Builders of robot handling cells need a small air-driven gripper that picks up round parts and centres them on the robot's axis, from outside or through a hole. It is a three-jaw pneumatic parallel gripper, sold without fingers, for dry and reasonably clean indoor cells. About 2,000 a year are wanted, in one size.

It must fit existing robot plates, fingers, switches and air fittings. The maker is a pneumatics firm with turning, milling, grinding, sheet-metal, moulding and assembly shops, and suppliers of castings, forgings, extrusions, heat treatment, coatings and standard parts.

| Need | Target or limit |
|---|---|
| Closing force per jaw, 30 mm in front of the body | 74 N at 0.5 MPa |
| Travel per jaw | 4 mm |
| Part carried | 0.75 kg |
| Duty | 60 cycles a minute |
| Centring repeatability | 0.02 mm |
| Air supply | 0.2 to 0.6 MPa, two M5 fittings |
| Temperature | -10 to 60 °C |
| Body diameter | at most 58 mm |
| Circle swept by the open jaws | at most 75 mm |
| Length, robot plate to finger seat | at most 50 mm |
| Mass | at most 270 g |
| Robot plate | 34 mm spigot, under 2 mm high; three M4 screws on a 44 mm circle, fitted from either side; two 3 mm dowels opposite each other on that circle, 22.5° off a screw |
| Fingers | 8 mm groove on a 20 mm long seat, 3 mm in front of the body; 2 mm cross key, 18 mm from the axis when shut; two M4 screws 11 mm apart |
| Position switches | clip-in type, groove 5 mm at the mouth and 6 mm at the floor |

The designer's answer:

**1. What the fingers do to the gripper**

The rated 74 N per jaw grows with pressure to 74 × 0.6/0.5 = 89 N. It acts 30 mm in front of the body, 37.5 mm from the middle of the jaw guide. Each guide therefore carries 89 × 37.5 = 3.3 N·m of tilt.

At a friction coefficient of 0.1, three jaws hold 3 × 74 × 0.1 = 22 N. A 0.75 kg part weighs 7.4 N, so a factor of three covers weight and acceleration together.

**2. One piston, so that the jaws must centre**

Three radial cylinders would each need 74/0.5 = 148 mm², a 14 mm bore before losses. They would still need a linkage to keep the jaws in step. One central piston with a three-sided wedge drives and centres the jaws in one piece, so I choose that. Air works both ways, since parts are gripped from outside and inside.

**3. The bolt circle limits the bore**

- A 40 mm bore has a radius of 20 mm. The 4.5 mm screw holes on the 44 mm circle reach in to 19.75 mm, so it would break into them.
- A 25 mm bore with a 10 mm rod closes with 206 N. On the wedge below that is 82 N per jaw without friction, so friction could take only 10%.
- A 32 mm bore closes with 726 mm² × 0.5 MPa = 363 N and opens with 402 N. It leaves 3.75 mm of wall between cylinder and screw holes, and 1.9 mm at the circlip's groove behind it.

I take 32 mm. Opening is a ninth stronger than closing, so a grip from inside puts up to 98 N on each jaw and 98 × 37.5 = 3.7 N·m on its guide.

**4. Wedge slope: force against length**

The slope is 40° from the axis, so a jaw moves 0.84 mm per millimetre of piston. Without friction each jaw gets 363/3/0.839 = 144 N, and friction may take half.

- At 50° the jaw gets 101 N, and friction may take only 27%.
- At 30° the stroke grows from 5.2 to 7.4 mm. Cylinder and cam chamber both grow by 2.2 mm, which brings the length to 48.4 mm of the 50 allowed, for force that nobody asked for.

**5. Hooks that push and pull**

Each cam arm has a slanted T-slot, and each jaw a matching T-head 7.98 mm wide on a 4 mm web. The cam's lip is 2.5 mm thick in a 2.7 mm gap. This 0.2 mm of play becomes 0.26 mm at the jaw. A grip always loads one flank, so the play is taken up before the part is held.

At 0.6 MPa closing, a jaw takes 145 N along the axis, or 145/sin 40° = 226 N on the slope. In the shut position, where least of the hook engages, the lips bear on about 5.2 × 3.6 mm, giving 12 MPa. Jaws and cam are C45, hardened against wear.

The cam's head has three arms, 13 mm wide within a 25 mm circle. A round head would hit the cover's screws, which stand on a 21 mm circle.

**6. Jaw guides**

Each jaw runs in a T-slot in the body, with a flange 14 mm wide and 6 mm thick. The 7.98 mm neck guides it sideways and continues upward as the finger's 8 mm seat, so one grinding set-up can finish both. A grease channel runs under each jaw.

**7. Rod, piston and stops**

The cam's 10 mm stem is the piston rod. It is ground and hard chromed, and runs in a boss on the dividing wall. Boss and wall together give it a 2.3 mm land in front of the rod seal. The piston has a second land, 2 mm wide, between seal and magnet. If one jaw took the whole 435 N, I estimate 30 MPa on the stem's land, still to be tested.

Shut, the cam's shoulder lies on the dividing wall. Open, the piston's recess lies on the boss, 5.2 mm further on. A stroke of 5.1 mm would do at nominal sizes, but the anodised coat on the stops takes about 0.03 mm of it, which would leave the jaws 3.99 mm of travel. The boss enters the piston, which saves length.

The piston is 7075-T6, because the bolt's head presses on it with about 180 MPa. The bolt is made specially: its head carries an O-ring groove that seals one side of the piston from the other.

**8. A body that begins as an extrusion**

The four switch grooves are narrower at the mouth than inside. Cutting them from round bar takes a form cutter along the full length of each. An extruded 6061 section brings them ready made. Bore, chamber, guides and ports are then machined, and hard anodising gives the sliding surfaces. The two ports take the place of grooves beside the third mounting pocket.

**9. Closing the rear within the spigot's depth**

The cap is held by a circlip, which needs no screws in the narrow wall. At 0.6 MPa it carries 0.6 × 908 = 545 N. Its groove starts 2 mm from the rear face, where the spigot's room ends. DIN 472 asks for 2.6 mm, but the metal behind it sees only 545/(π × 35.7 × 2) = 2.4 MPa in shear, against some 200 MPa that 6061-T6 bears.

**Making**

- Body: sawn extrusion, turned, milled, hard anodised.
- Jaws: milled from flat bar, hardened, ground on seat and guide faces, blackened.
- Cam: turned and milled, hardened; stem ground and chromed.
- Piston and rear cap: turned, hard anodised.
- Piston bolt: turned from 420 stainless, socket broached, hardened.
- Centre plate: laser-cut from 0.8 mm stainless 304, countersunk.

**Bought parts**

- Piston seal 32 × 24 × 2.6, rod seal 10 × 13 × 2, O-rings 31.5 × 1.5 and 6 × 1.5, all nitrile.
- Slit rubber magnet ring 31.5 × 20 × 4, to trip the switches.
- Circlip DIN 472 34 × 1.5, three M2 × 5 countersunk screws, label.
- Double pilot-operated check valve with hand vent, to be packed loose with each gripper; still to be chosen, and not in the model yet.

**Air and wiring**

Each M5 port ends in a 1 mm drilling that throttles the stroke. There is no wiring inside. Control valve, exhaust throttles, hoses and switches belong to the cell.

**Assembly**

1. Fold the rod seal into its groove, lips toward the cylinder.
2. Slide in the greased jaws and leave them drawn out by 7.5 mm.
3. Push the cam in from the front. Its lips drop through notches beside each jaw's web, and the last 9 mm of push draws the jaws home.
4. Screw on the centre plate with thread locker.
5. Fit magnet and seal to the piston, and push it onto the stem from the rear.
6. Tighten the bolt, with its O-ring, to 5.1 N·m with thread locker.
7. Fit the cap, with its O-ring, and the circlip. Test leakage, stroke and force, then apply the label.

Service reverses this order. The piston seal is reached from the rear, without touching the jaws.

**Check against the brief**

| Target | Verdict |
|---|---|
| 74 N per jaw | to be tested; 144 N before friction |
| 4 mm travel | not shown yet: 5.2 mm of stroke less 0.03 mm for the coat gives 5.17 × 0.839 - 0.26 = 4.08 mm at nominal sizes; tolerances of stop lengths and hook play must be set to cost the jaw at most 0.07 mm, then to be tested |
| 0.75 kg | to be tested with the grip force; factor 3 at friction 0.1 |
| 60 cycles a minute | met on time: 0.2 s of motion per cycle at 50 mm/s; wear to be tested |
| 0.02 mm repeatability | to be tested |
| 0.2 to 0.6 MPa | sized for 0.6; starting at 0.2 to be tested |
| -10 to 60 °C | to be tested; nitrile seals chosen for it |
| Body diameter 58 mm | met, 52 mm |
| Swept circle 75 mm | met, 66 mm over the flange corners, play included |
| Length 50 mm | met, 44 mm |
| Mass 270 g | met, 237 g |
| Plate, fingers, switches, fittings | interface sizes met: 34 mm recess 2 mm deep, 4.5 mm holes and M4 threads on 44 mm, 3 mm dowel hole and slot at 22.5°; 8 mm seat, 2 mm key slot at 18 mm, M4 11 mm apart; switch grooves 5 and 6 mm; two M5 ports; switching points to be tested |

**Weak spots I accept**

- The jaw slots have no wipers, so grit can enter.
- Only about 0.5 mm of wall stands between a switch groove and the screw pocket beside it.
- The seal's lead-in leaves 1.1 mm of parallel recess for the robot's spigot.

**Lost air**

There is no spring. If air is lost, the grip is lost unless the pressure is trapped, and a part flung off a moving arm can hurt someone. Each gripper is therefore to be sold with a double pilot-operated check valve, which the cell's builder fits on the arm close to the ports. It has a hand vent, since the jaws then stay pressed with the supply off. How long it holds a part has to be tested. A hose torn off between valve and gripper still loses the grip. This hazard stays open: before release, the valve must screw straight into the ports, or the buyer must confirm a guard that stops a flung part. The valve is not part of the gripper's 237 g.

design.py (build123d, millimetres) builds the pieces and their assembly, and ends with product, the parts list, where each made piece names the folder of its shop programs. Its other words: bodies: what moves as one, the first standing still; joins: how the copies of a body hold; joints: a tree, each at 0 in the pose drawn; lifted: off the floor for this move; flexible: thin and springy; stops: copies that meet at the end of a range; loops: pins that close a linkage; order: each copy with the way it comes from, and how far; show: about six seconds of the product at work; stands: false if it is held, hung or bolted down; mounted: what a wall, door or bench holds; along: threaded on before the wire is fixed; part_of: the larger machine; yearly: how many are made in a year; spec: the ratings, loads, sizes and flows of such a product; aside: pushed off its place meanwhile; drives: what moves each axis; tools: tool points with their payload.

FILE: design.py
"""Three-jaw pneumatic centring gripper, 32 mm bore, double acting.

One piston moves a wedge cam, whose three slanted T-slots push and pull the jaws in the body's radial guides.
In the gripper's own frame Z runs from the rear face to the jaws, and +X points to the pocket between the ports.
"""
import math

from build123d import *


# Threads: diameter, pitch, countersink
M2, M4, M5 = (2, 0.4, 3.1), (4, 0.7, 4.6), (5, 0.8, 5.5)
DRILL_POINT = 140
EDGE, SMALL_EDGE = 0.3, 0.2  # usual lead-in and edge break
CHROME = 0.015  # on the cam's stem
SEAL_LEAD = 30  # angle of the lead-ins that a seal passes
ANODISE = 0.03  # the coat of body and piston; half of it grows outward, so a bore or slot closes by this much

# Body, outside
BODY_D, BODY_L = 52, 41
RIM_DEPTH, RIM_ANGLE = 1.5, 30
FACE_R = BODY_D / 2 - RIM_DEPTH / math.tan(math.radians(RIM_ANGLE))
JAWS, FIRST_JAW = 3, 60
JAW_ANGLES = [FIRST_JAW + k * 360 / JAWS for k in range(JAWS)]
POCKET_ANGLES = [a - FIRST_JAW for a in JAW_ANGLES]
GROOVE_OFFSET = 20  # a switch groove lies to each side of two of the pockets
GROOVE_ANGLES = [a + side * GROOVE_OFFSET for a in POCKET_ANGLES[1:] for side in (-1, 1)]
GROOVE_FLANK = [(20.2, 3), (23.7, 3.2), (24.4, 2.5), (25.7, 2.5), (27.7, 4.5)]  # radius, half width: floor, belly, lip, mouth
GROOVE_FILLET = 0.4

# Mounting face: 34 H9 spigot recess, 3 x M4 and 3 holes for ISO 4762 M4 on PCD 44, hole and slot for ISO 2338 pins of 3
MOUNT_PCD, MOUNT_HOLE_D = 44, 4.5
POCKET_W, POCKET_DEPTH, POCKET_EDGE = 8, 9, 0.25
MOUNT_TAPPED, MOUNT_DRILLED = 7, 10  # 6 of full thread and the tap's lead
PIN_D, PIN_DEPTH, PIN_SLOT_L, PIN_ANGLE = 3, 3, 5, -22.5
PIN_PILOT_D, PIN_DRILLED = 2.8, 3.6

# Air ports for M5 x 0.8 fittings that seal on the spot face: angle, Z
PORTS = {"open": (20, 8), "close": (-20, 24)}
SPOT_D, SPOT_R = 10, 25.2
PORT_TAPPED, PORT_DRILLED, ORIFICE_D = 5.2, 6.5, 1  # for a stud 4 long

# Cylinder
BORE_D = 32
CAP_BORE_D, SHOULDER_Z, FLOOR_Z, WALL_T = 34, 7.2, 25.5, 2
BORE_LEAD = 0.9  # length of the seals' lead-ins
CLIP_GROOVE_D, CLIP_GROOVE_W = 35.7, 1.6  # H12 and H13, to DIN 472 for a bore of 34
CLIP_GROOVE_Z = 2  # the spigot recess sets this margin, under the standard's 2.6; the cap's 545 N shear it with 2.4 MPa
CLIP_LEAD = 0.45  # the groove's unloaded edge is bevelled, as the cap's O-ring passes it
BOSS_D, BOSS_H, BOSS_EDGE, ROD_D = 17, 4.5, 0.5, 10
MOAT_D, MOAT_W = BORE_D + 0.4, 5  # the magnet enters the milled ring round the boss, so its wall is undercut behind the turned bore
GLAND_D, GLAND_Z, GLAND_W = 13, 21.8, 2.4  # groove of the rod seal; the land in front of it bears the stem's side load
ROD_LEAD = 1  # the guide's mouth; it is longer than the stem's relief, which so stays off the land
BOSS_Z, CHAMBER_Z = FLOOR_Z - BOSS_H, FLOOR_Z + WALL_T

# Jaws; a finger sits on the 8 h9 seat and is located by the 2 H9 cross slot
JAW_R, JAW_TRAVEL = 8, 4  # inner end of the finger seat when shut
JAW_L, JAW_W, JAW_H = 20, 7.98, 13.5
FLANGE_W, FLANGE_T, JAW_EDGE = 14, 6, 0.2
UNDERCUT_D, UNDERCUT_OFFSET = 1.5, 0.5  # a round groove frees the grinding wheel between neck and flange; sized for the smallest ball mill
KEY_W, KEY_DEPTH = 2, 2
FINGER_PITCH = 11
FINGER_TAPPED, FINGER_DRILLED = 9, 10.5  # 8 of full thread and the tap's lead
FINGER_XS = [(JAW_L + side * FINGER_PITCH) / 2 for side in (-1, 1)]
NOSE_L, NOSE_H, NOSE_LEAD = 5.5, 9.4, 1  # the hooked end under the centre plate, and its lead-in
MOUTH_X, MOUTH_Z, MOUTH_CORNER = -2.6, 7.1, 1  # notches beside the web let the cam's lips straight down behind the head
FLANGE_LEAD, FLANGE_LEAD_R = 0.6, 1.25  # lead-in under the guide's roof, and its run-out at the neck

# Guides and cam chamber
GUIDE_Z, GUIDE_W = 30.5, 14.6
GUIDE_PLAY = 0.05 + ANODISE  # as cut
NECK_W, GUIDE_H, GUIDE_FLOOR = JAW_W + GUIDE_PLAY, FLANGE_T + GUIDE_PLAY, GUIDE_Z - GUIDE_PLAY / 2
GREASE_Z, RELIEF_R = 30.2, 17  # grease channel along each guide, and the well at its inner end
CHAMBER_D, CHAMBER_W, CHAMBER_CORNER, CHAMBER_CROTCH = 26, 14, 3, 2

# Wedge: heights are taken square to the face that pulls the jaws shut
WEDGE_ANGLE, HOOK_R = 40, 11.2  # slope from the axis; radius of the pulling face at the cam's shoulder
SLOPE = math.tan(math.radians(WEDGE_ANGLE))
HOOK_T, HOOK_GAP, WEB_W = 2.5, 2.7, 4  # the jaw's head, the grooves behind it and the web between them
HOOK_PLAY, HOOK_SIDE_PLAY, TEE_DEPTH = 0.2, 0.4, 3  # the hooks are milled to size and run as hardened
BACKLASH = HOOK_PLAY / math.cos(math.radians(WEDGE_ANGLE))  # of a jaw; the piston takes it up at each reversal
STROKE = math.ceil(10 * ((JAW_TRAVEL + BACKLASH) / SLOPE + ANODISE)) / 10  # the coat on the stops takes its share
# The hooks' inside corners are square, as the T-slot cutters leave them
LIP_T, TEE_W, THROAT_W = HOOK_GAP - HOOK_PLAY, round(JAW_W + HOOK_SIDE_PLAY, 1), WEB_W + HOOK_SIDE_PLAY
CAM_D, CAM_T, ARM_W, ARM_CORNER, ARM_CROTCH = 25, 7, 13, 2.5, 4.5
LIP_LEAD, THROAT_LEAD, THROAT_FLARE = 0.5, 1.5, 15  # chamfer of the lips' ends; length and angle of the throat's lead-in
STEM_PLAY, STEM_L, STEM_LEAD = 0.03, 13.2, 0.6
STEM_D = ROD_D - STEM_PLAY - 2 * CHROME  # as ground
STEM_RELIEF_D, STEM_RELIEF_R, STEM_TAPPED, STEM_DRILLED = 9.5, 0.5, 7.5, 9.4

# Piston; heights from its rear face
PISTON_Z, PISTON_L, PISTON_D = 8, 11.6, 31
LAND_D, LAND_W = BORE_D - 0.1, 2  # the stem's second bearing, between seal and magnet
HUB_D, HUB_H = 20, 0.3
SEAL_ROOT_D, SEAL_AT, SEAL_GROOVE_W, SEAL_W = 24, 1, 3.4, 2.6
MAGNET_D, MAGNET_BORE, MAGNET_T, MAGNET_PLAY = 31.5, 20, 4, 0.2
MAGNET_AT = SEAL_AT + SEAL_GROOVE_W + LAND_W
MAGNET_SLIT = 0.5  # the ring is slit, so that it spreads over the piston's flange
RECESS_D, BOLT_HOLE_D, HEAD_BORE_D = 17.6, 5.5, 8.7
HEAD_SEAT_AT = 4.3  # the bolt's head clears the cap either way round
RECESS_AT = BOSS_Z - STROKE - PISTON_Z  # this floor meets the boss when the jaws are open
STEM_SEAT_AT = CHAMBER_Z - STEM_L - PISTON_Z

# Piston bolt: head and length of ISO 4762 M5 x 8, with an O-ring groove round the head; hardened to bear its 5.1 N m
HEAD_D, HEAD_H, BOLT_L = 8.5, 5, 8
SOCKET_AF, SOCKET_DEPTH, SOCKET_DRILLED, SOCKET_LEAD = 4, 2.5, 2.8, 0.4
HEAD_ROOT_D, HEAD_GROOVE_AT, BOLT_RELIEF_D, BOLT_RELIEF_W, BOLT_POINT = 6.3, 1, 3.9, 2, 0.6
BOLT_FILLET = 0.5  # both corners of the thread relief

# Rear cap, seals and circlip; the air holds cap and circlip against the groove's rear wall
CAP_D, CAP_T = CAP_BORE_D - 0.1, 3.5  # 0.2 of end play lets the circlip seat
CAP_ROOT_D, CAP_RELIEF_D, CAP_RELIEF_DEPTH = 31.6, 11, 1.5
CORD, ORING_GROOVE_W, CAP_ORING_BORE, BOLT_ORING_BORE = 1.5, 2, 31.5, 6
ROD_SEAL_H, HEEL_PLAY, LIP_PRESS, SEAL_PRESS = 2, 0.1, 0.18, 0.25  # lips and lobes are drawn into what they press on
CLIP_T, CLIP_LUG, CLIP_BACK, CLIP_HOLE, CLIP_GAP = 1.5, 5.4, 3.3, 2.5, 6.6  # DIN 472 34 x 1.5
CAP_Z = CLIP_GROOVE_Z + CLIP_T

# Centre plate in its 27 H8 seat, with ISO 7046 M2 x 5 screws
SEAT_D, PLATE_T, PLATE_PLAY, PLATE_CORNER = 27, 0.8, 0.15, 0.2
PLATE_Z, PLATE_D = BODY_L - PLATE_T, SEAT_D - 2 * PLATE_PLAY
NOTCH_R, NOTCH_W = 7.7, 8.6
SCREW_PCD, PLATE_HOLE_D, PLATE_SINK_D = 21, 3.1, 4.2
SCREW_HEAD_D, CROSS_SPAN, CROSS_W, CROSS_DEPTH = 3.8, 2.5, 0.6, 1.2
SCREW_L, SCREW_TAPPED, SCREW_DRILLED = 5, 5.2, 6.4

# Type label
LABEL_T, LABEL_Z, LABEL_W, LABEL_ANGLE, LABEL_CORNER = 0.1, 2, 8, 5.5, 0.5
LABEL_L = 26

ROLL, AXIS_HEIGHT = 10, 25.9
POSE = Pos(0, 0, AXIS_HEIGHT) * Rot(90, 0, 0) * Rot(0, 0, ROLL)

# Ratings
RATED_MPA, MOST_MPA, GRIP_N, FINGER_REACH, PAYLOAD_KG = 0.5, 0.6, 74, 30, 0.75
CLOSING_AREA = math.pi / 4 * (BORE_D**2 - ROD_D**2)

ABOVE = (Align.CENTER, Align.CENTER, Align.MIN)
BELOW = (Align.CENTER, Align.CENTER, Align.MAX)
OUTWARD = (Align.MIN, Align.CENTER)
LEAD_RISE, CLIP_RISE, STEM_RISE = (length * math.tan(math.radians(SEAL_LEAD)) for length in (BORE_LEAD, CLIP_LEAD, STEM_LEAD))


def wedge_plane(x, z):
    """The wedge's slope through (x, z); its normal points outward and forward, its X down the slope."""
    return Plane(origin=(x, 0, z), x_dir=(SLOPE, 0, -1), z_dir=(1, 0, SLOPE))


CAM_WEDGE = wedge_plane(HOOK_R, 0)
JAW_WEDGE = wedge_plane(HOOK_R - JAW_R, CHAMBER_Z - GUIDE_Z)  # shut, the jaws lie on the pulling faces
JAW_SHOULDER = JAW_WEDGE.offset(HOOK_GAP)  # the face that is pushed
FLANGE_TIP = (FLANGE_T - JAW_SHOULDER.origin.Z) / JAW_SHOULDER.x_dir.Z  # where, along the slope, it meets the flange's top


def point_length(d):
    """Height of the cone that a drill leaves."""
    return d / 2 / math.tan(math.radians(DRILL_POINT / 2))


def half_section(points):
    """The face through (radius, z) points, to be revolved about Z."""
    with BuildSketch(Plane.XZ) as section:
        with BuildLine():
            Polyline(*points, close=True)
        make_face()
    return section.sketch


def tapped_hole(thread, tapped, drilled):
    """The room of a blind, countersunk, tapped hole that goes down from z = 0."""
    d, pitch, sink = thread
    core = d - pitch
    with BuildPart() as hole:
        revolve(half_section([(0, 0), (sink / 2, 0), (d / 2, (d - sink) / 2), (d / 2, -tapped), (core / 2, -tapped),
                              (core / 2, -drilled), (0, -drilled - point_length(core))]), Axis.Z)
    return hole.part


def grooved_section(d):
    """The body's extruded section: a disc with four switch grooves."""
    with BuildSketch() as groove:
        Polygon(*[(r, -half) for r, half in GROOVE_FLANK], *reversed(GROOVE_FLANK), align=None)
        fillet(groove.vertices().filter_by_position(Axis.X, 0, BODY_D / 2), GROOVE_FILLET)
    with BuildSketch() as section:
        Circle(d / 2)
        with Locations(*[Rot(0, 0, a) for a in GROOVE_ANGLES]):
            add(groove.sketch, mode=Mode.SUBTRACT)
    return section.sketch


def three_arms(d, width, corner, crotch, start=0):
    """Outline of the cam's head and of its chamber: three arms within a circle."""
    with BuildSketch() as arms:
        with PolarLocations(0, JAWS, start):
            Rectangle(d, width, align=OUTWARD)
        with Locations(Rot(0, 0, start + 180)):
            Circle(d / 2, mode=Mode.INTERSECT)
        by_radius = arms.vertices().group_by(lambda v: round(math.hypot(v.X, v.Y), 3))
        fillet(by_radius[-1], corner)
        fillet(arms.vertices().sort_by_distance((0, 0, 0))[:JAWS], crotch)
    return arms.sketch


def make_body():
    outer, cap, bore, rod = BODY_D / 2, CAP_BORE_D / 2, BORE_D / 2, ROD_D / 2
    rear, clip_end, pocket_z = Plane.XY.rotated((180, 0, 0)), CLIP_GROOVE_Z + CLIP_GROOVE_W, BODY_L - POCKET_DEPTH
    with BuildPart() as body:
        extrude(grooved_section(BODY_D), BODY_L)
        revolve(half_section([(FACE_R, BODY_L), (2 * outer - FACE_R, BODY_L - 2 * RIM_DEPTH), (2 * outer - FACE_R, BODY_L)]), Axis.Z, mode=Mode.SUBTRACT)
        revolve(half_section([(outer - EDGE, 0), (outer + EDGE, 0), (outer + EDGE, 2 * EDGE)]), Axis.Z, mode=Mode.SUBTRACT)

        # Cap seat, cylinder, boss and rod guide, then the grooves for circlip and rod seal
        revolve(half_section([
            (0, 0), (cap + LEAD_RISE, 0), (cap, BORE_LEAD), (cap, CLIP_GROOVE_Z), (cap + CLIP_RISE, clip_end), (cap, clip_end + CLIP_LEAD),
            (cap, SHOULDER_Z), (bore + LEAD_RISE, SHOULDER_Z), (bore, SHOULDER_Z + BORE_LEAD), (bore, FLOOR_Z - MOAT_W),
            (MOAT_D / 2, FLOOR_Z - MOAT_W), (MOAT_D / 2, FLOOR_Z), (BOSS_D / 2, FLOOR_Z), (BOSS_D / 2, BOSS_Z + BOSS_EDGE),
            (BOSS_D / 2 - BOSS_EDGE, BOSS_Z), (rod + SMALL_EDGE, BOSS_Z), (rod, BOSS_Z + SMALL_EDGE), (rod, CHAMBER_Z - ROD_LEAD),
            (rod + ROD_LEAD, CHAMBER_Z), (0, CHAMBER_Z)]), Axis.Z, mode=Mode.SUBTRACT)
        for d, z, width in ((CLIP_GROOVE_D, CLIP_GROOVE_Z, CLIP_GROOVE_W), (GLAND_D, GLAND_Z, GLAND_W)):
            with Locations((0, 0, z)):
                Cylinder(d / 2, width, align=ABOVE, mode=Mode.SUBTRACT)

        # Cam chamber, plate seat and plate screws
        chamber = three_arms(CHAMBER_D, CHAMBER_W, CHAMBER_CORNER, CHAMBER_CROTCH, FIRST_JAW)
        extrude(Pos(0, 0, CHAMBER_Z) * chamber, BODY_L, mode=Mode.SUBTRACT)
        with Locations((0, 0, BODY_L)):
            Cylinder(SEAT_D / 2, PLATE_T, align=BELOW, mode=Mode.SUBTRACT)
            Cone(SEAT_D / 2, SEAT_D / 2 + SMALL_EDGE, SMALL_EDGE, align=BELOW, mode=Mode.SUBTRACT)
        with Locations((0, 0, PLATE_Z)):
            with PolarLocations(SCREW_PCD / 2, JAWS):
                add(tapped_hole(M2, SCREW_TAPPED, SCREW_DRILLED), mode=Mode.SUBTRACT)

        # T-slots: the neck down to the grease channel, the flange's guide, the well
        for z, width, height in ((GREASE_Z, NECK_W, BODY_L), (GUIDE_FLOOR, GUIDE_W, GUIDE_H)):
            with BuildSketch(Plane.XY.offset(z)):
                with PolarLocations(0, JAWS, FIRST_JAW):
                    Rectangle(BODY_D, width, align=OUTWARD)
            extrude(amount=height, mode=Mode.SUBTRACT)
        with BuildSketch(Plane.XY.offset(CHAMBER_Z)):
            with PolarLocations(RELIEF_R / 2, JAWS, FIRST_JAW):
                SlotOverall(RELIEF_R, NECK_W)
        extrude(amount=GREASE_Z - CHAMBER_Z, mode=Mode.SUBTRACT)

        # Open pockets for the heads of the through bolts, chamfered round the face, over the rim and down the side
        with BuildSketch(Plane.XY.offset(BODY_L)):
            with PolarLocations(MOUNT_PCD / 2, JAWS):
                SlotCenterPoint((POCKET_W / 2, 0), (0, 0), POCKET_W)
        extrude(amount=POCKET_DEPTH, both=True, mode=Mode.SUBTRACT)
        chamfer(body.edges(Select.NEW).filter_by_position(Axis.Z, pocket_z + EDGE, BODY_L + EDGE), POCKET_EDGE)
        with Locations((0, 0, pocket_z)):
            with PolarLocations(MOUNT_PCD / 2, JAWS):
                Cone(MOUNT_HOLE_D / 2, MOUNT_HOLE_D / 2 + EDGE, EDGE, align=BELOW, mode=Mode.SUBTRACT)

        # Mounting face: through holes and threads
        with Locations(rear):
            with PolarLocations(MOUNT_PCD / 2, JAWS):
                CounterSinkHole(MOUNT_HOLE_D / 2, MOUNT_HOLE_D / 2 + EDGE, BODY_L, 90)
            with PolarLocations(MOUNT_PCD / 2, JAWS, FIRST_JAW):
                add(tapped_hole(M4, MOUNT_TAPPED, MOUNT_DRILLED), mode=Mode.SUBTRACT)

        # Dowel hole, and the slot opposite
        with PolarLocations(MOUNT_PCD / 2, 1, PIN_ANGLE):
            Cone(PIN_D / 2 + EDGE, PIN_D / 2, EDGE, align=ABOVE, mode=Mode.SUBTRACT)
            Cylinder(PIN_D / 2, PIN_DEPTH, align=ABOVE, mode=Mode.SUBTRACT)
            Cylinder(PIN_PILOT_D / 2, PIN_DRILLED, align=ABOVE, mode=Mode.SUBTRACT)
            with Locations((0, 0, PIN_DRILLED)):
                Cone(PIN_PILOT_D / 2, 0, point_length(PIN_PILOT_D), align=ABOVE, mode=Mode.SUBTRACT)
        for grown, depth, taper in ((0, PIN_DEPTH, 0), (2 * EDGE, EDGE, 45)):
            with BuildSketch():
                with PolarLocations(MOUNT_PCD / 2, 1, PIN_ANGLE + 180):
                    SlotOverall(PIN_SLOT_L + grown, PIN_D + grown)
            extrude(amount=depth, taper=taper, mode=Mode.SUBTRACT)

        # Ports: spot face, thread and throttling drilling
        for angle, z in PORTS.values():
            with Locations(Rot(0, 0, angle) * Pos(SPOT_R, 0, z) * Rot(0, 90, 0)):
                Cylinder(SPOT_D / 2, SPOT_D, align=ABOVE, mode=Mode.SUBTRACT)
                add(tapped_hole(M5, PORT_TAPPED, PORT_DRILLED), mode=Mode.SUBTRACT)
                Cylinder(ORIFICE_D / 2, SPOT_R - bore + ORIFICE_D, align=BELOW, mode=Mode.SUBTRACT)
    return body.part


def make_jaw():
    """Origin on the underside, below the inner end of the finger seat; +X points outward."""
    with BuildPart() as jaw:
        with BuildSketch(Plane.YZ.offset(-NOSE_L)) as tee:
            Rectangle(FLANGE_W, FLANGE_T, align=(Align.CENTER, Align.MIN))
            chamfer(tee.vertices(), JAW_EDGE)
            Rectangle(JAW_W, JAW_H, align=(Align.CENTER, Align.MIN))
            with Locations((0, FLANGE_T + UNDERCUT_OFFSET)):
                with GridLocations(JAW_W + 2 * UNDERCUT_OFFSET, 0, 2, 1):
                    Circle(UNDERCUT_D / 2, mode=Mode.SUBTRACT)
        extrude(amount=NOSE_L + JAW_L)

        # Finger seat: step for the centre plate, cross slot, threads
        with Locations((-NOSE_L / 2, 0, NOSE_H)):
            Box(NOSE_L, FLANGE_W, JAW_H, align=ABOVE, mode=Mode.SUBTRACT)
        with Locations((JAW_L / 2, 0, JAW_H)):
            Box(KEY_W, FLANGE_W, KEY_DEPTH, align=BELOW, mode=Mode.SUBTRACT)
        chamfer(jaw.edges().group_by(Axis.Z)[-1], JAW_EDGE)
        with Locations(*[(x, 0, JAW_H) for x in FINGER_XS]):
            add(tapped_hole(M4, FINGER_TAPPED, FINGER_DRILLED), mode=Mode.SUBTRACT)

        # Mouths of the hook's grooves, chamfered for the cam's lips
        with BuildSketch(Plane.XY.offset(MOUTH_Z)):
            with Locations((MOUTH_X, WEB_W / 2)):
                RectangleRounded(NOSE_L, JAW_W, MOUTH_CORNER, align=(Align.MAX, Align.MIN))
            mirror(about=Plane.XZ)
        extrude(amount=NOSE_H, mode=Mode.SUBTRACT)
        chamfer(jaw.edges(Select.NEW).group_by(Axis.Z)[-1], EDGE)

        # Hook: a T-shaped head on a slanted shoulder
        with BuildSketch(Plane(JAW_WEDGE.location * Plane.YZ.location)):
            with Locations((0, HOOK_GAP)):
                Rectangle(2 * FLANGE_W, JAW_H, align=(Align.CENTER, Align.MAX))
            Rectangle(WEB_W, HOOK_GAP, align=(Align.CENTER, Align.MIN), mode=Mode.SUBTRACT)
            Rectangle(JAW_W, HOOK_T, align=(Align.CENTER, Align.MAX), mode=Mode.SUBTRACT)
        extrude(amount=JAW_L, both=True, mode=Mode.SUBTRACT)

        # Lead-ins for the guide, at the flange's tips and the nose's flanks
        with BuildSketch(JAW_SHOULDER):
            with Locations((FLANGE_TIP + FLANGE_LEAD, JAW_W / 2)):
                RectangleRounded(FLANGE_T, FLANGE_W, FLANGE_LEAD_R, align=(Align.MAX, Align.MIN))
            mirror(about=Plane.XZ)
        extrude(amount=FLANGE_LEAD / SLOPE, mode=Mode.SUBTRACT)
        with BuildSketch():
            with Locations((-NOSE_L, -JAW_W / 2), (-NOSE_L, JAW_W / 2)):
                RegularPolygon(NOSE_LEAD, 4)
        extrude(amount=NOSE_H, mode=Mode.SUBTRACT)
    return jaw.part


def make_wedge_cam():
    """Origin in the shoulder; the stem points to -Z."""
    rim, stem, relief = CAM_D / 2, STEM_D / 2, STEM_RELIEF_D / 2 + STEM_RELIEF_R
    with BuildPart() as throat:
        with BuildSketch():
            flared = THROAT_W / 2 + 2 * THROAT_LEAD * math.tan(math.radians(THROAT_FLARE))
            Polygon((-rim, 0), (THROAT_LEAD, 0), (THROAT_LEAD, flared), (-THROAT_LEAD, THROAT_W / 2), (-rim, THROAT_W / 2), align=None)
            mirror(about=Plane.XZ)
        extrude(amount=LIP_T)
    with BuildPart() as cam:
        extrude(three_arms(CAM_D, ARM_W, ARM_CORNER, ARM_CROTCH), CAM_T)
        revolve(half_section([(rim - LIP_LEAD, 0), (rim + LIP_LEAD, 0), (rim + LIP_LEAD, 2 * LIP_LEAD)]), Axis.Z, mode=Mode.SUBTRACT)

        # Each arm has a slanted face that pushes its jaw open, and under it a T-slot that pulls it shut
        with PolarLocations(0, JAWS):
            with Locations(CAM_WEDGE):
                Box(CAM_D, TEE_W, TEE_DEPTH, align=BELOW, mode=Mode.SUBTRACT)
                add(throat.part, mode=Mode.SUBTRACT)
                with Locations((0, 0, LIP_T)):
                    Box(CAM_D, CAM_D, CAM_T, align=ABOVE, mode=Mode.SUBTRACT)

        # The stem is the piston rod: lead-in for the seal, relief for the grinding wheel
        with BuildSketch(Plane.XZ):
            Polygon((0, 0), (0, -STEM_L), (stem - STEM_RISE, -STEM_L), (stem, STEM_LEAD - STEM_L), (stem, -STEM_RELIEF_R), (relief, 0), align=None)
            with Locations((relief, -STEM_RELIEF_R)):
                Circle(STEM_RELIEF_R, mode=Mode.SUBTRACT)
        revolve(axis=Axis.Z)
        with Locations(Pos(0, 0, -STEM_L) * Rot(180, 0, 0)):
            add(tapped_hole(M5, STEM_TAPPED, STEM_DRILLED), mode=Mode.SUBTRACT)
    return cam.part


def make_piston():
    rim, land, head, seat, recess = PISTON_D / 2, LAND_D / 2, HEAD_BORE_D / 2, ROD_D / 2, RECESS_D / 2
    seal_end, magnet_end = SEAL_AT + SEAL_GROOVE_W, MAGNET_AT + MAGNET_T + MAGNET_PLAY
    with BuildPart() as piston:
        revolve(half_section([
            (0, -HUB_H), (HUB_D / 2, -HUB_H), (HUB_D / 2 + HUB_H, 0), (rim - SMALL_EDGE, 0), (rim, SMALL_EDGE),
            (rim, SEAL_AT), (SEAL_ROOT_D / 2, SEAL_AT), (SEAL_ROOT_D / 2, seal_end),
            (land - SMALL_EDGE, seal_end), (land, seal_end + SMALL_EDGE), (land, MAGNET_AT - SMALL_EDGE), (land - SMALL_EDGE, MAGNET_AT),
            (MAGNET_BORE / 2, MAGNET_AT), (MAGNET_BORE / 2, magnet_end), (rim, magnet_end),
            (rim, PISTON_L - EDGE), (rim - EDGE, PISTON_L), (0, PISTON_L)]), Axis.Z)

        # From the rear: sealed bore for the bolt's head, bolt hole, pilot for the stem, recess for the boss
        revolve(half_section([
            (0, -HUB_H), (head + LEAD_RISE, -HUB_H), (head, BORE_LEAD - HUB_H), (head, HEAD_SEAT_AT), (BOLT_HOLE_D / 2, HEAD_SEAT_AT),
            (BOLT_HOLE_D / 2, STEM_SEAT_AT), (seat, STEM_SEAT_AT), (seat, RECESS_AT - EDGE), (seat + EDGE, RECESS_AT),
            (recess, RECESS_AT), (recess, PISTON_L - EDGE), (recess + EDGE, PISTON_L), (0, PISTON_L)]), Axis.Z, mode=Mode.SUBTRACT)
    return piston.part


def make_piston_bolt():
    """Origin under the head; the shank points to -Z."""
    head, root, shank, groove_end = HEAD_D / 2, HEAD_ROOT_D / 2, M5[0] / 2, HEAD_GROOVE_AT + ORING_GROOVE_W
    with BuildPart() as bolt:
        revolve(half_section([
            (0, -BOLT_L), (shank - BOLT_POINT, -BOLT_L), (shank, BOLT_POINT - BOLT_L), (shank, -BOLT_RELIEF_W),
            (BOLT_RELIEF_D / 2, -BOLT_RELIEF_W), (BOLT_RELIEF_D / 2, 0), (head - SMALL_EDGE, 0), (head, SMALL_EDGE),
            (head, HEAD_GROOVE_AT), (root, HEAD_GROOVE_AT), (root, groove_end), (head, groove_end),
            (head, HEAD_H - EDGE), (head - EDGE, HEAD_H), (SOCKET_AF / 2 + SOCKET_LEAD, HEAD_H), (SOCKET_AF / 2, HEAD_H - SOCKET_LEAD),
            (SOCKET_AF / 2, HEAD_H - SOCKET_DRILLED), (0, HEAD_H - SOCKET_DRILLED - point_length(SOCKET_AF))]), Axis.Z)
        neck = bolt.faces().filter_by(GeomType.CYLINDER).filter_by_position(Axis.Z, -BOLT_RELIEF_W, 0)
        fillet(neck.edges().filter_by(GeomType.CIRCLE), BOLT_FILLET)
        with BuildSketch(Plane.XY.offset(HEAD_H)):
            RegularPolygon(SOCKET_AF / 2, 6, major_radius=False)
        extrude(amount=-SOCKET_DEPTH, mode=Mode.SUBTRACT)
    return bolt.part


def make_rear_cap():
    with BuildPart() as cap:
        Cylinder(CAP_D / 2, CAP_T, align=ABOVE)
        chamfer(cap.edges().filter_by(GeomType.CIRCLE), SMALL_EDGE)
        with BuildSketch(Plane.XY.offset(CAP_T / 2)):
            Circle(CAP_D)
            Circle(CAP_ROOT_D / 2, mode=Mode.SUBTRACT)
        extrude(amount=ORING_GROOVE_W / 2, both=True, mode=Mode.SUBTRACT)
        with Locations((0, 0, CAP_T)):
            Hole(CAP_RELIEF_D / 2, CAP_RELIEF_DEPTH)  # clears the bolt's head
    return cap.part


def plate_outline():
    """A disc with a notch for each jaw."""
    with BuildSketch() as outline:
        Circle(PLATE_D / 2)
        with PolarLocations(NOTCH_R, JAWS, FIRST_JAW):
            RectangleRounded(PLATE_D, NOTCH_W, PLATE_CORNER, align=OUTWARD, mode=Mode.SUBTRACT)
    return outline.sketch


def make_centre_plate():
    with BuildPart() as plate:
        extrude(plate_outline(), PLATE_T)
        with Locations((0, 0, PLATE_T)):
            with PolarLocations(SCREW_PCD / 2, JAWS):
                CounterSinkHole(PLATE_HOLE_D / 2, PLATE_SINK_D / 2, PLATE_T, 90)
    return plate.part


def make_plate_screw():
    """Origin in the top of the head."""
    head, shank, point = SCREW_HEAD_D / 2, M2[0] / 2, M2[1] / 2
    with BuildPart() as recess:
        Cone(CROSS_W / 2, CROSS_SPAN / 2, CROSS_DEPTH, align=BELOW)
        with BuildSketch():
            Rectangle(SCREW_HEAD_D, CROSS_W * 0.9)
            Rectangle(CROSS_W * 0.9, SCREW_HEAD_D)
            Rectangle(2 * CROSS_W, 2 * CROSS_W, rotation=45)
        extrude(amount=-CROSS_DEPTH, mode=Mode.INTERSECT)
    with BuildPart() as screw:
        revolve(half_section([(0, 0), (head, 0), (head, head - PLATE_SINK_D / 2), (shank, shank - PLATE_SINK_D / 2),
                              (shank, point - SCREW_L), (shank - point, -SCREW_L), (0, -SCREW_L)]), Axis.Z)
        add(recess.part, mode=Mode.SUBTRACT)
    return screw.part


def make_piston_seal():
    """Two lobes side by side, one on the groove's root and one on the bore; the middle plane is z = 0."""
    with BuildPart() as seal:
        with BuildSketch(Plane.XZ):
            with Locations(((SEAL_ROOT_D + SEAL_W) / 2 - SEAL_PRESS, 0), ((BORE_D - SEAL_W) / 2 + SEAL_PRESS, 0)):
                Circle(SEAL_W / 2)
        revolve(axis=Axis.Z)
    return seal.part


def make_rod_seal():
    """A U-cup: heel on z = 0, lips toward -Z and the pressure."""
    inner, outer = STEM_D / 2, GLAND_D / 2
    middle, lip = (inner + outer) / 2, (outer - inner) / 4
    with BuildPart() as seal:
        revolve(half_section([
            (inner + HEEL_PLAY, 0), (inner + HEEL_PLAY, -ROD_SEAL_H / 3), (inner - LIP_PRESS, lip - ROD_SEAL_H), (inner, -ROD_SEAL_H),
            (inner + lip, -ROD_SEAL_H), (middle - lip / 2, -ROD_SEAL_H / 2), (middle + lip / 2, -ROD_SEAL_H / 2), (outer - lip, -ROD_SEAL_H),
            (outer, -ROD_SEAL_H), (outer + LIP_PRESS, lip - ROD_SEAL_H), (outer - HEEL_PLAY, -ROD_SEAL_H / 3), (outer - HEEL_PLAY, 0)]), Axis.Z)
    return seal.part


def o_ring(root_d, bore_d):
    """An O-ring midway between its groove's root and its bore, squeezed by both."""
    with BuildPart() as ring:
        Torus((root_d + bore_d) / 4, CORD / 2)
    return ring.part


def make_cap_o_ring():
    return o_ring(CAP_ROOT_D, CAP_BORE_D)


def make_bolt_o_ring():
    return o_ring(HEAD_ROOT_D, HEAD_BORE_D)


def make_magnet_ring():
    with BuildPart() as magnet:
        Cylinder(MAGNET_D / 2, MAGNET_T, align=ABOVE)
        Hole(MAGNET_BORE / 2)
        Box(MAGNET_D, MAGNET_SLIT, MAGNET_T, align=(*OUTWARD, Align.MIN), mode=Mode.SUBTRACT)
    return magnet.part


def make_circlip():
    """Sprung into its groove; the gap is at -Y."""
    outer = CLIP_GROOVE_D / 2
    reach, across = outer - CLIP_LUG + CLIP_HOLE, CLIP_GAP / 2 + CLIP_HOLE
    turn = math.asin(across / reach)
    with BuildPart() as ring:
        with BuildSketch() as flat:
            Circle(outer + CLIP_BACK)
            with Locations((0, -0.2 * CLIP_BACK)):
                Circle(outer - 0.8 * CLIP_BACK, mode=Mode.SUBTRACT)  # off centre: the ring thins toward its lugs
            with Locations(Rot(0, 0, math.degrees(turn)) * Pos(-CLIP_GAP / 4, -outer)):
                Rectangle(2 * CLIP_HOLE + CLIP_GAP / 2, 2 * CLIP_LUG)
            mirror(about=Plane.YZ)
            Circle(outer, mode=Mode.INTERSECT)
            Rectangle(CLIP_GAP, 2 * outer, align=(Align.CENTER, Align.MAX), mode=Mode.SUBTRACT)
            fillet(flat.vertices(), 0.2 * CLIP_BACK)
            with Locations(*[(side * across, -reach * math.cos(turn)) for side in (-1, 1)]):
                Circle(CLIP_HOLE / 2, mode=Mode.SUBTRACT)  # for the pliers
        extrude(amount=CLIP_T)
    return ring.part


def make_label():
    """Wrapped round the body's axis, clockwise from +X."""
    with BuildPart() as label:
        with BuildSketch(Plane.XZ):
            with Locations((BODY_D / 2, 0)):
                Rectangle(LABEL_T, LABEL_W, align=Align.MIN)
        revolve(axis=-Axis.Z, revolution_arc=math.degrees(LABEL_L / (BODY_D / 2)))
        fillet(label.edges().group_by(SortBy.LENGTH)[0], LABEL_CORNER)
    return label.part


def at(r, z, angle=0):
    """A point of the gripper, in the product's frame."""
    return list((POSE * Rot(0, 0, angle) * Pos(r, 0, z)).position)


def shift(r, z, angle=0):
    """A shift within the gripper, in the product's frame."""
    return list(Vector(at(r, z, angle)) - POSE.position)


def way(r, z, angle=0):
    """A direction of the gripper, in the product's frame."""
    return list(Vector(shift(r, z, angle)).normalized())


if __name__ == "__main__":
    jaw, screw = make_jaw(), make_plate_screw()
    bolt_seat = POSE * Pos(0, 0, PISTON_Z + HEAD_SEAT_AT) * Rot(180, 0, 0)
    assembly = Compound(children=[
        POSE * make_body(),  # Body-1
        *[POSE * Rot(0, 0, a) * Pos(JAW_R, 0, GUIDE_Z) * jaw for a in JAW_ANGLES],  # Jaw
        POSE * Rot(0, 0, FIRST_JAW) * Pos(0, 0, CHAMBER_Z) * make_wedge_cam(),  # Wedge cam-1
        POSE * Pos(0, 0, PISTON_Z) * make_piston(),  # Piston-1
        POSE * Pos(0, 0, PISTON_Z + SEAL_AT + SEAL_GROOVE_W / 2) * make_piston_seal(),  # Piston seal-1
        POSE * Pos(0, 0, PISTON_Z + MAGNET_AT + MAGNET_PLAY / 2) * make_magnet_ring(),  # Magnet ring-1
        bolt_seat * make_piston_bolt(),  # Piston bolt-1
        bolt_seat * Pos(0, 0, HEAD_GROOVE_AT + ORING_GROOVE_W / 2) * make_bolt_o_ring(),  # Bolt O-ring-1
        POSE * Pos(0, 0, GLAND_Z + GLAND_W) * make_rod_seal(),  # Rod seal-1
        POSE * Pos(0, 0, CAP_Z) * make_rear_cap(),  # Rear cap-1
        POSE * Pos(0, 0, CAP_Z + CAP_T / 2) * make_cap_o_ring(),  # Cap O-ring-1
        POSE * Pos(0, 0, CLIP_GROOVE_Z) * make_circlip(),  # Circlip-1
        POSE * Pos(0, 0, PLATE_Z) * make_centre_plate(),  # Centre plate-1
        *[POSE * Rot(0, 0, a) * Pos(SCREW_PCD / 2, 0, BODY_L) * screw for a in POCKET_ANGLES],  # Plate screw
        POSE * Rot(0, 0, LABEL_ANGLE) * Pos(0, 0, LABEL_Z) * make_label(),  # Label-1
    ])

FRONT, REAR = way(0, 1), way(0, -1)
NUMBERED_JAWS = list(enumerate(JAW_ANGLES, 1))
DRAWN_BACK = 7.5  # a jaw that stands so far out, give or take 0.9, has its mouths under the cam's lips
HOOK_LIFT = DRAWN_BACK / SLOPE  # the cam is so far off its seat when it has caught the jaws
HOOK_Z = (GUIDE_Z + CHAMBER_Z + CAM_T) / 2  # middle of the hooks' engagement when shut

# No electrics: the supply is air at 0.2 to 0.6 MPa from the host's 5/2 valve, and it ends at the two M5 ports.
product = {
    "name": "Three-jaw pneumatic parallel gripper, 32 mm bore",
    "yearly": 2000,
    "pieces": {
        "Body": {"folder": "body", "material": "aluminium 6061-T6", "finish": "#e2e3e6 anodised aluminium"},
        "Jaw": {"folder": "jaw", "material": "steel C45", "finish": "#5a585d blackened steel"},
        "Wedge cam": {"folder": "wedge_cam", "material": "steel C45", "finish": "#5a585d blackened steel",  # its stem is hard chromed
                      "threads": [{"male": False, "d": M5[0], "pitch": M5[1], "from": [0, 0, -STEM_L], "to": [0, 0, STEM_TAPPED - STEM_L]}]},
        "Piston": {"folder": "piston", "material": "aluminium 7075-T6", "finish": "#e2e3e6 anodised aluminium"},
        "Piston bolt": {"folder": "piston_bolt", "material": "stainless steel 420", "finish": "stainless steel",
                        "threads": [{"male": True, "d": M5[0], "pitch": M5[1], "from": [0, 0, -BOLT_RELIEF_W], "to": [0, 0, -BOLT_L]}]},
        "Rear cap": {"folder": "rear_cap", "material": "aluminium 6061-T6", "finish": "#e2e3e6 anodised aluminium"},
        "Centre plate": {"folder": "centre_plate", "material": "stainless steel 304", "finish": "#bdb3b0 stainless steel"},
        "Plate screw": {"bought": "countersunk screw with cross recess ISO 7046 M2 x 5, class 8.8", "material": "bolt steel 23MnB4", "finish": "nickel",
                        "threads": [{"male": True, "d": M2[0], "pitch": M2[1], "from": [0, 0, (M2[0] - PLATE_SINK_D) / 2], "to": [0, 0, -SCREW_L]}]},
        "Piston seal": {"bought": "pneumatic piston seal 32 x 24 x 2.6, double acting, NBR 70, 10 bar", "material": "rubber NBR", "finish": "black rubber"},
        "Rod seal": {"bought": "pneumatic rod seal 10 x 13 x 2, u-cup, NBR 70, 10 bar", "material": "rubber NBR", "finish": "black rubber"},
        "Cap O-ring": {"bought": f"O-ring {CAP_ORING_BORE} x {CORD}, NBR 70", "material": "rubber NBR", "finish": "black rubber"},
        "Bolt O-ring": {"bought": f"ORING {BOLT_ORING_BORE}x{CORD}", "material": "rubber NBR", "finish": "black rubber"},
        "Magnet ring": {"bought": "slit rubber magnet ring 31.5 x 20 x 4 for 32 mm pistons, ferrite in NBR, magnetised along", "material": "rubber NBR",
                        "finish": "dark brown rubber", "grams": 6.7},
        "Circlip": {"bought": "bore circlip DIN 472 34 x 1.5, groove 35.7 x 1.6", "material": "spring steel", "finish": "nickel", "grams": 3.2, "flexible": True},
        "Label": {"bought": "self-adhesive polyester label 26 x 8", "material": "PET", "finish": "#f4f4fa plastic"},
    },
    "bodies": {
        "housing": ["Body-1"],
        "piston": ["Piston-1", "Wedge cam-1", "Piston bolt-1", "Piston seal-1", "Magnet ring-1", "Bolt O-ring-1"],
        **{f"jaw {n}": [f"Jaw-{n}"] for n, _ in NUMBERED_JAWS},
    },
    # The label is self-adhesive; the piston bolt and the plate screws are set with thread locker
    "joins": [["Label-1", "Body-1", "glue"], ["Piston bolt-1", "Wedge cam-1", "glue"], *[[f"Plate screw-{n}", "Body-1", "glue"] for n, _ in NUMBERED_JAWS]],
    "joints": [
        {"name": "stroke", "type": "slide", "on": "housing", "moves": "piston", "at": at(0, BOSS_Z), "axis": FRONT, "range": [0, STROKE],
         "lifted": True},
        # A jaw truly travels this range less BACKLASH and the coat's share, which leaves the rated 4
        *[{"name": f"jaw {n}", "type": "slide", "on": "housing", "moves": f"jaw {n}", "at": at(JAW_R + JAW_L / 2, GUIDE_Z + FLANGE_T / 2, a),
           "axis": way(1, 0, a), "range": [0, STROKE * SLOPE]} for n, a in NUMBERED_JAWS],
    ],
    "loops": [{"between": ["piston", f"jaw {n}"], "type": "slot", "at": at(HOOK_R - (HOOK_Z - CHAMBER_Z) * SLOPE, HOOK_Z, a),
               "axis": way(1, 0, a + 90), "along": way(SLOPE, -1, a)} for n, a in NUMBERED_JAWS],
    "stops": [{"joint": "stroke", "at": 0, "between": ["Wedge cam-1", "Body-1"]},
              {"joint": "stroke", "at": STROKE, "between": ["Piston-1", "Body-1"]}],
    # Closing forces; opening gives a ninth more. The speed is as set on the host's exhaust throttles
    "drives": [{"joint": "stroke", "by": ["Body-1", "Piston-1"], "rated": round(RATED_MPA * CLOSING_AREA), "peak": round(MOST_MPA * CLOSING_AREA), "speed": 50}],
    "tools": [{"on": "Jaw-1", "at": at(0, BODY_L + FINGER_REACH), "payload_kg": PAYLOAD_KG}],
    "order": [
        {"put": ["Body-1"]},
        {"put": ["Rod seal-1"], "from": REAR, "travel": 30},
        *[{"put": [f"Jaw-{n}"], "from": way(1, 0, a), "travel": 30} for n, a in NUMBERED_JAWS],
        # The greased jaws are left DRAWN_BACK out, and nothing holds them. One straight push on the cam drops its lips through their
        # mouths; "aside" is that hooked state, seen from the cam. The same push goes on by HOOK_LIFT, and the wedge draws the jaws home.
        {"put": ["Wedge cam-1"], "from": FRONT, "travel": 25,
         "aside": {**{copy: shift(0, -HOOK_LIFT) for copy in ("Body-1", "Rod seal-1")},
                   **{f"Jaw-{n}": shift(DRAWN_BACK, -HOOK_LIFT, a) for n, a in NUMBERED_JAWS}}},
        {"put": ["Centre plate-1"], "from": FRONT, "travel": 10},
        {"put": [f"Plate screw-{n}" for n, _ in NUMBERED_JAWS], "from": FRONT, "travel": 12},
        {"group": "piston", "steps": [{"put": ["Piston-1"]},
                                      {"put": ["Magnet ring-1"], "from": FRONT, "travel": 10},
                                      {"put": ["Piston seal-1"], "from": REAR, "travel": 10}]},
        {"put": ["@piston"], "from": REAR, "travel": 25},
        {"group": "bolt", "steps": [{"put": ["Piston bolt-1"]}, {"put": ["Bolt O-ring-1"], "from": REAR, "travel": 8}]},
        {"put": ["@bolt"], "from": REAR, "travel": 25},
        {"group": "cap", "steps": [{"put": ["Rear cap-1"]}, {"put": ["Cap O-ring-1"], "from": FRONT, "travel": 6}]},
        {"put": ["@cap"], "from": REAR, "travel": 12},
        {"put": ["Circlip-1"], "from": REAR, "travel": 8},
        {"put": ["Label-1"], "from": way(1, 0, LABEL_ANGLE - math.degrees(LABEL_L / BODY_D)), "travel": 10},
    ],
    "show": [{"move": {"stroke": STROKE}, "seconds": 1.2}, {"move": {"stroke": STROKE / 4}, "seconds": 1.2},
             {"move": {"stroke": STROKE / 4}, "seconds": 1.2}, {"move": {"stroke": STROKE}, "seconds": 1.2}, {"move": {"stroke": 0}, "seconds": 1.2}],
    "stands": False,
    "mounted": ["Body-1"],
    "part_of": "handling robot",
    "spec": {
        "grams": 237,
        "size": [None, GUIDE_Z + JAW_H, None],
        "mates": [["Body-1", "M5"], ["Body-1", "M4"], ["Body-1", f"PCD {MOUNT_PCD}"], ["Jaw-1", "M4"]],
        # Each jaw gets a third of the piston's force
        "work": [{"drive": "stroke", "by": "fluid", "out": f"jaw {n}", "travel": JAW_TRAVEL, "newtons": GRIP_N,
                  "rated": round(RATED_MPA * CLOSING_AREA / JAWS)} for n, _ in NUMBERED_JAWS],
        "loads": [{"in": "Body-1", "bar": 10 * MOST_MPA},
                  *[{"on": f"Jaw-{n}", "newtons": round(GRIP_N * MOST_MPA / RATED_MPA), "way": way(1, 0, a),
                     "at": at(JAW_R + JAW_L / 2, BODY_L + FINGER_REACH, a)} for n, a in NUMBERED_JAWS]],
        # Each port feeds one closed side of the piston, and the air leaves the way it came
        "flows": [{"of": "air", "bar": 10 * MOST_MPA, "in": at(SPOT_R - 1, z, a), "out": at((PISTON_D + BORE_D) / 4, z, a), "bore": ORIFICE_D}
                  for a, z in PORTS.values()],
    },
}
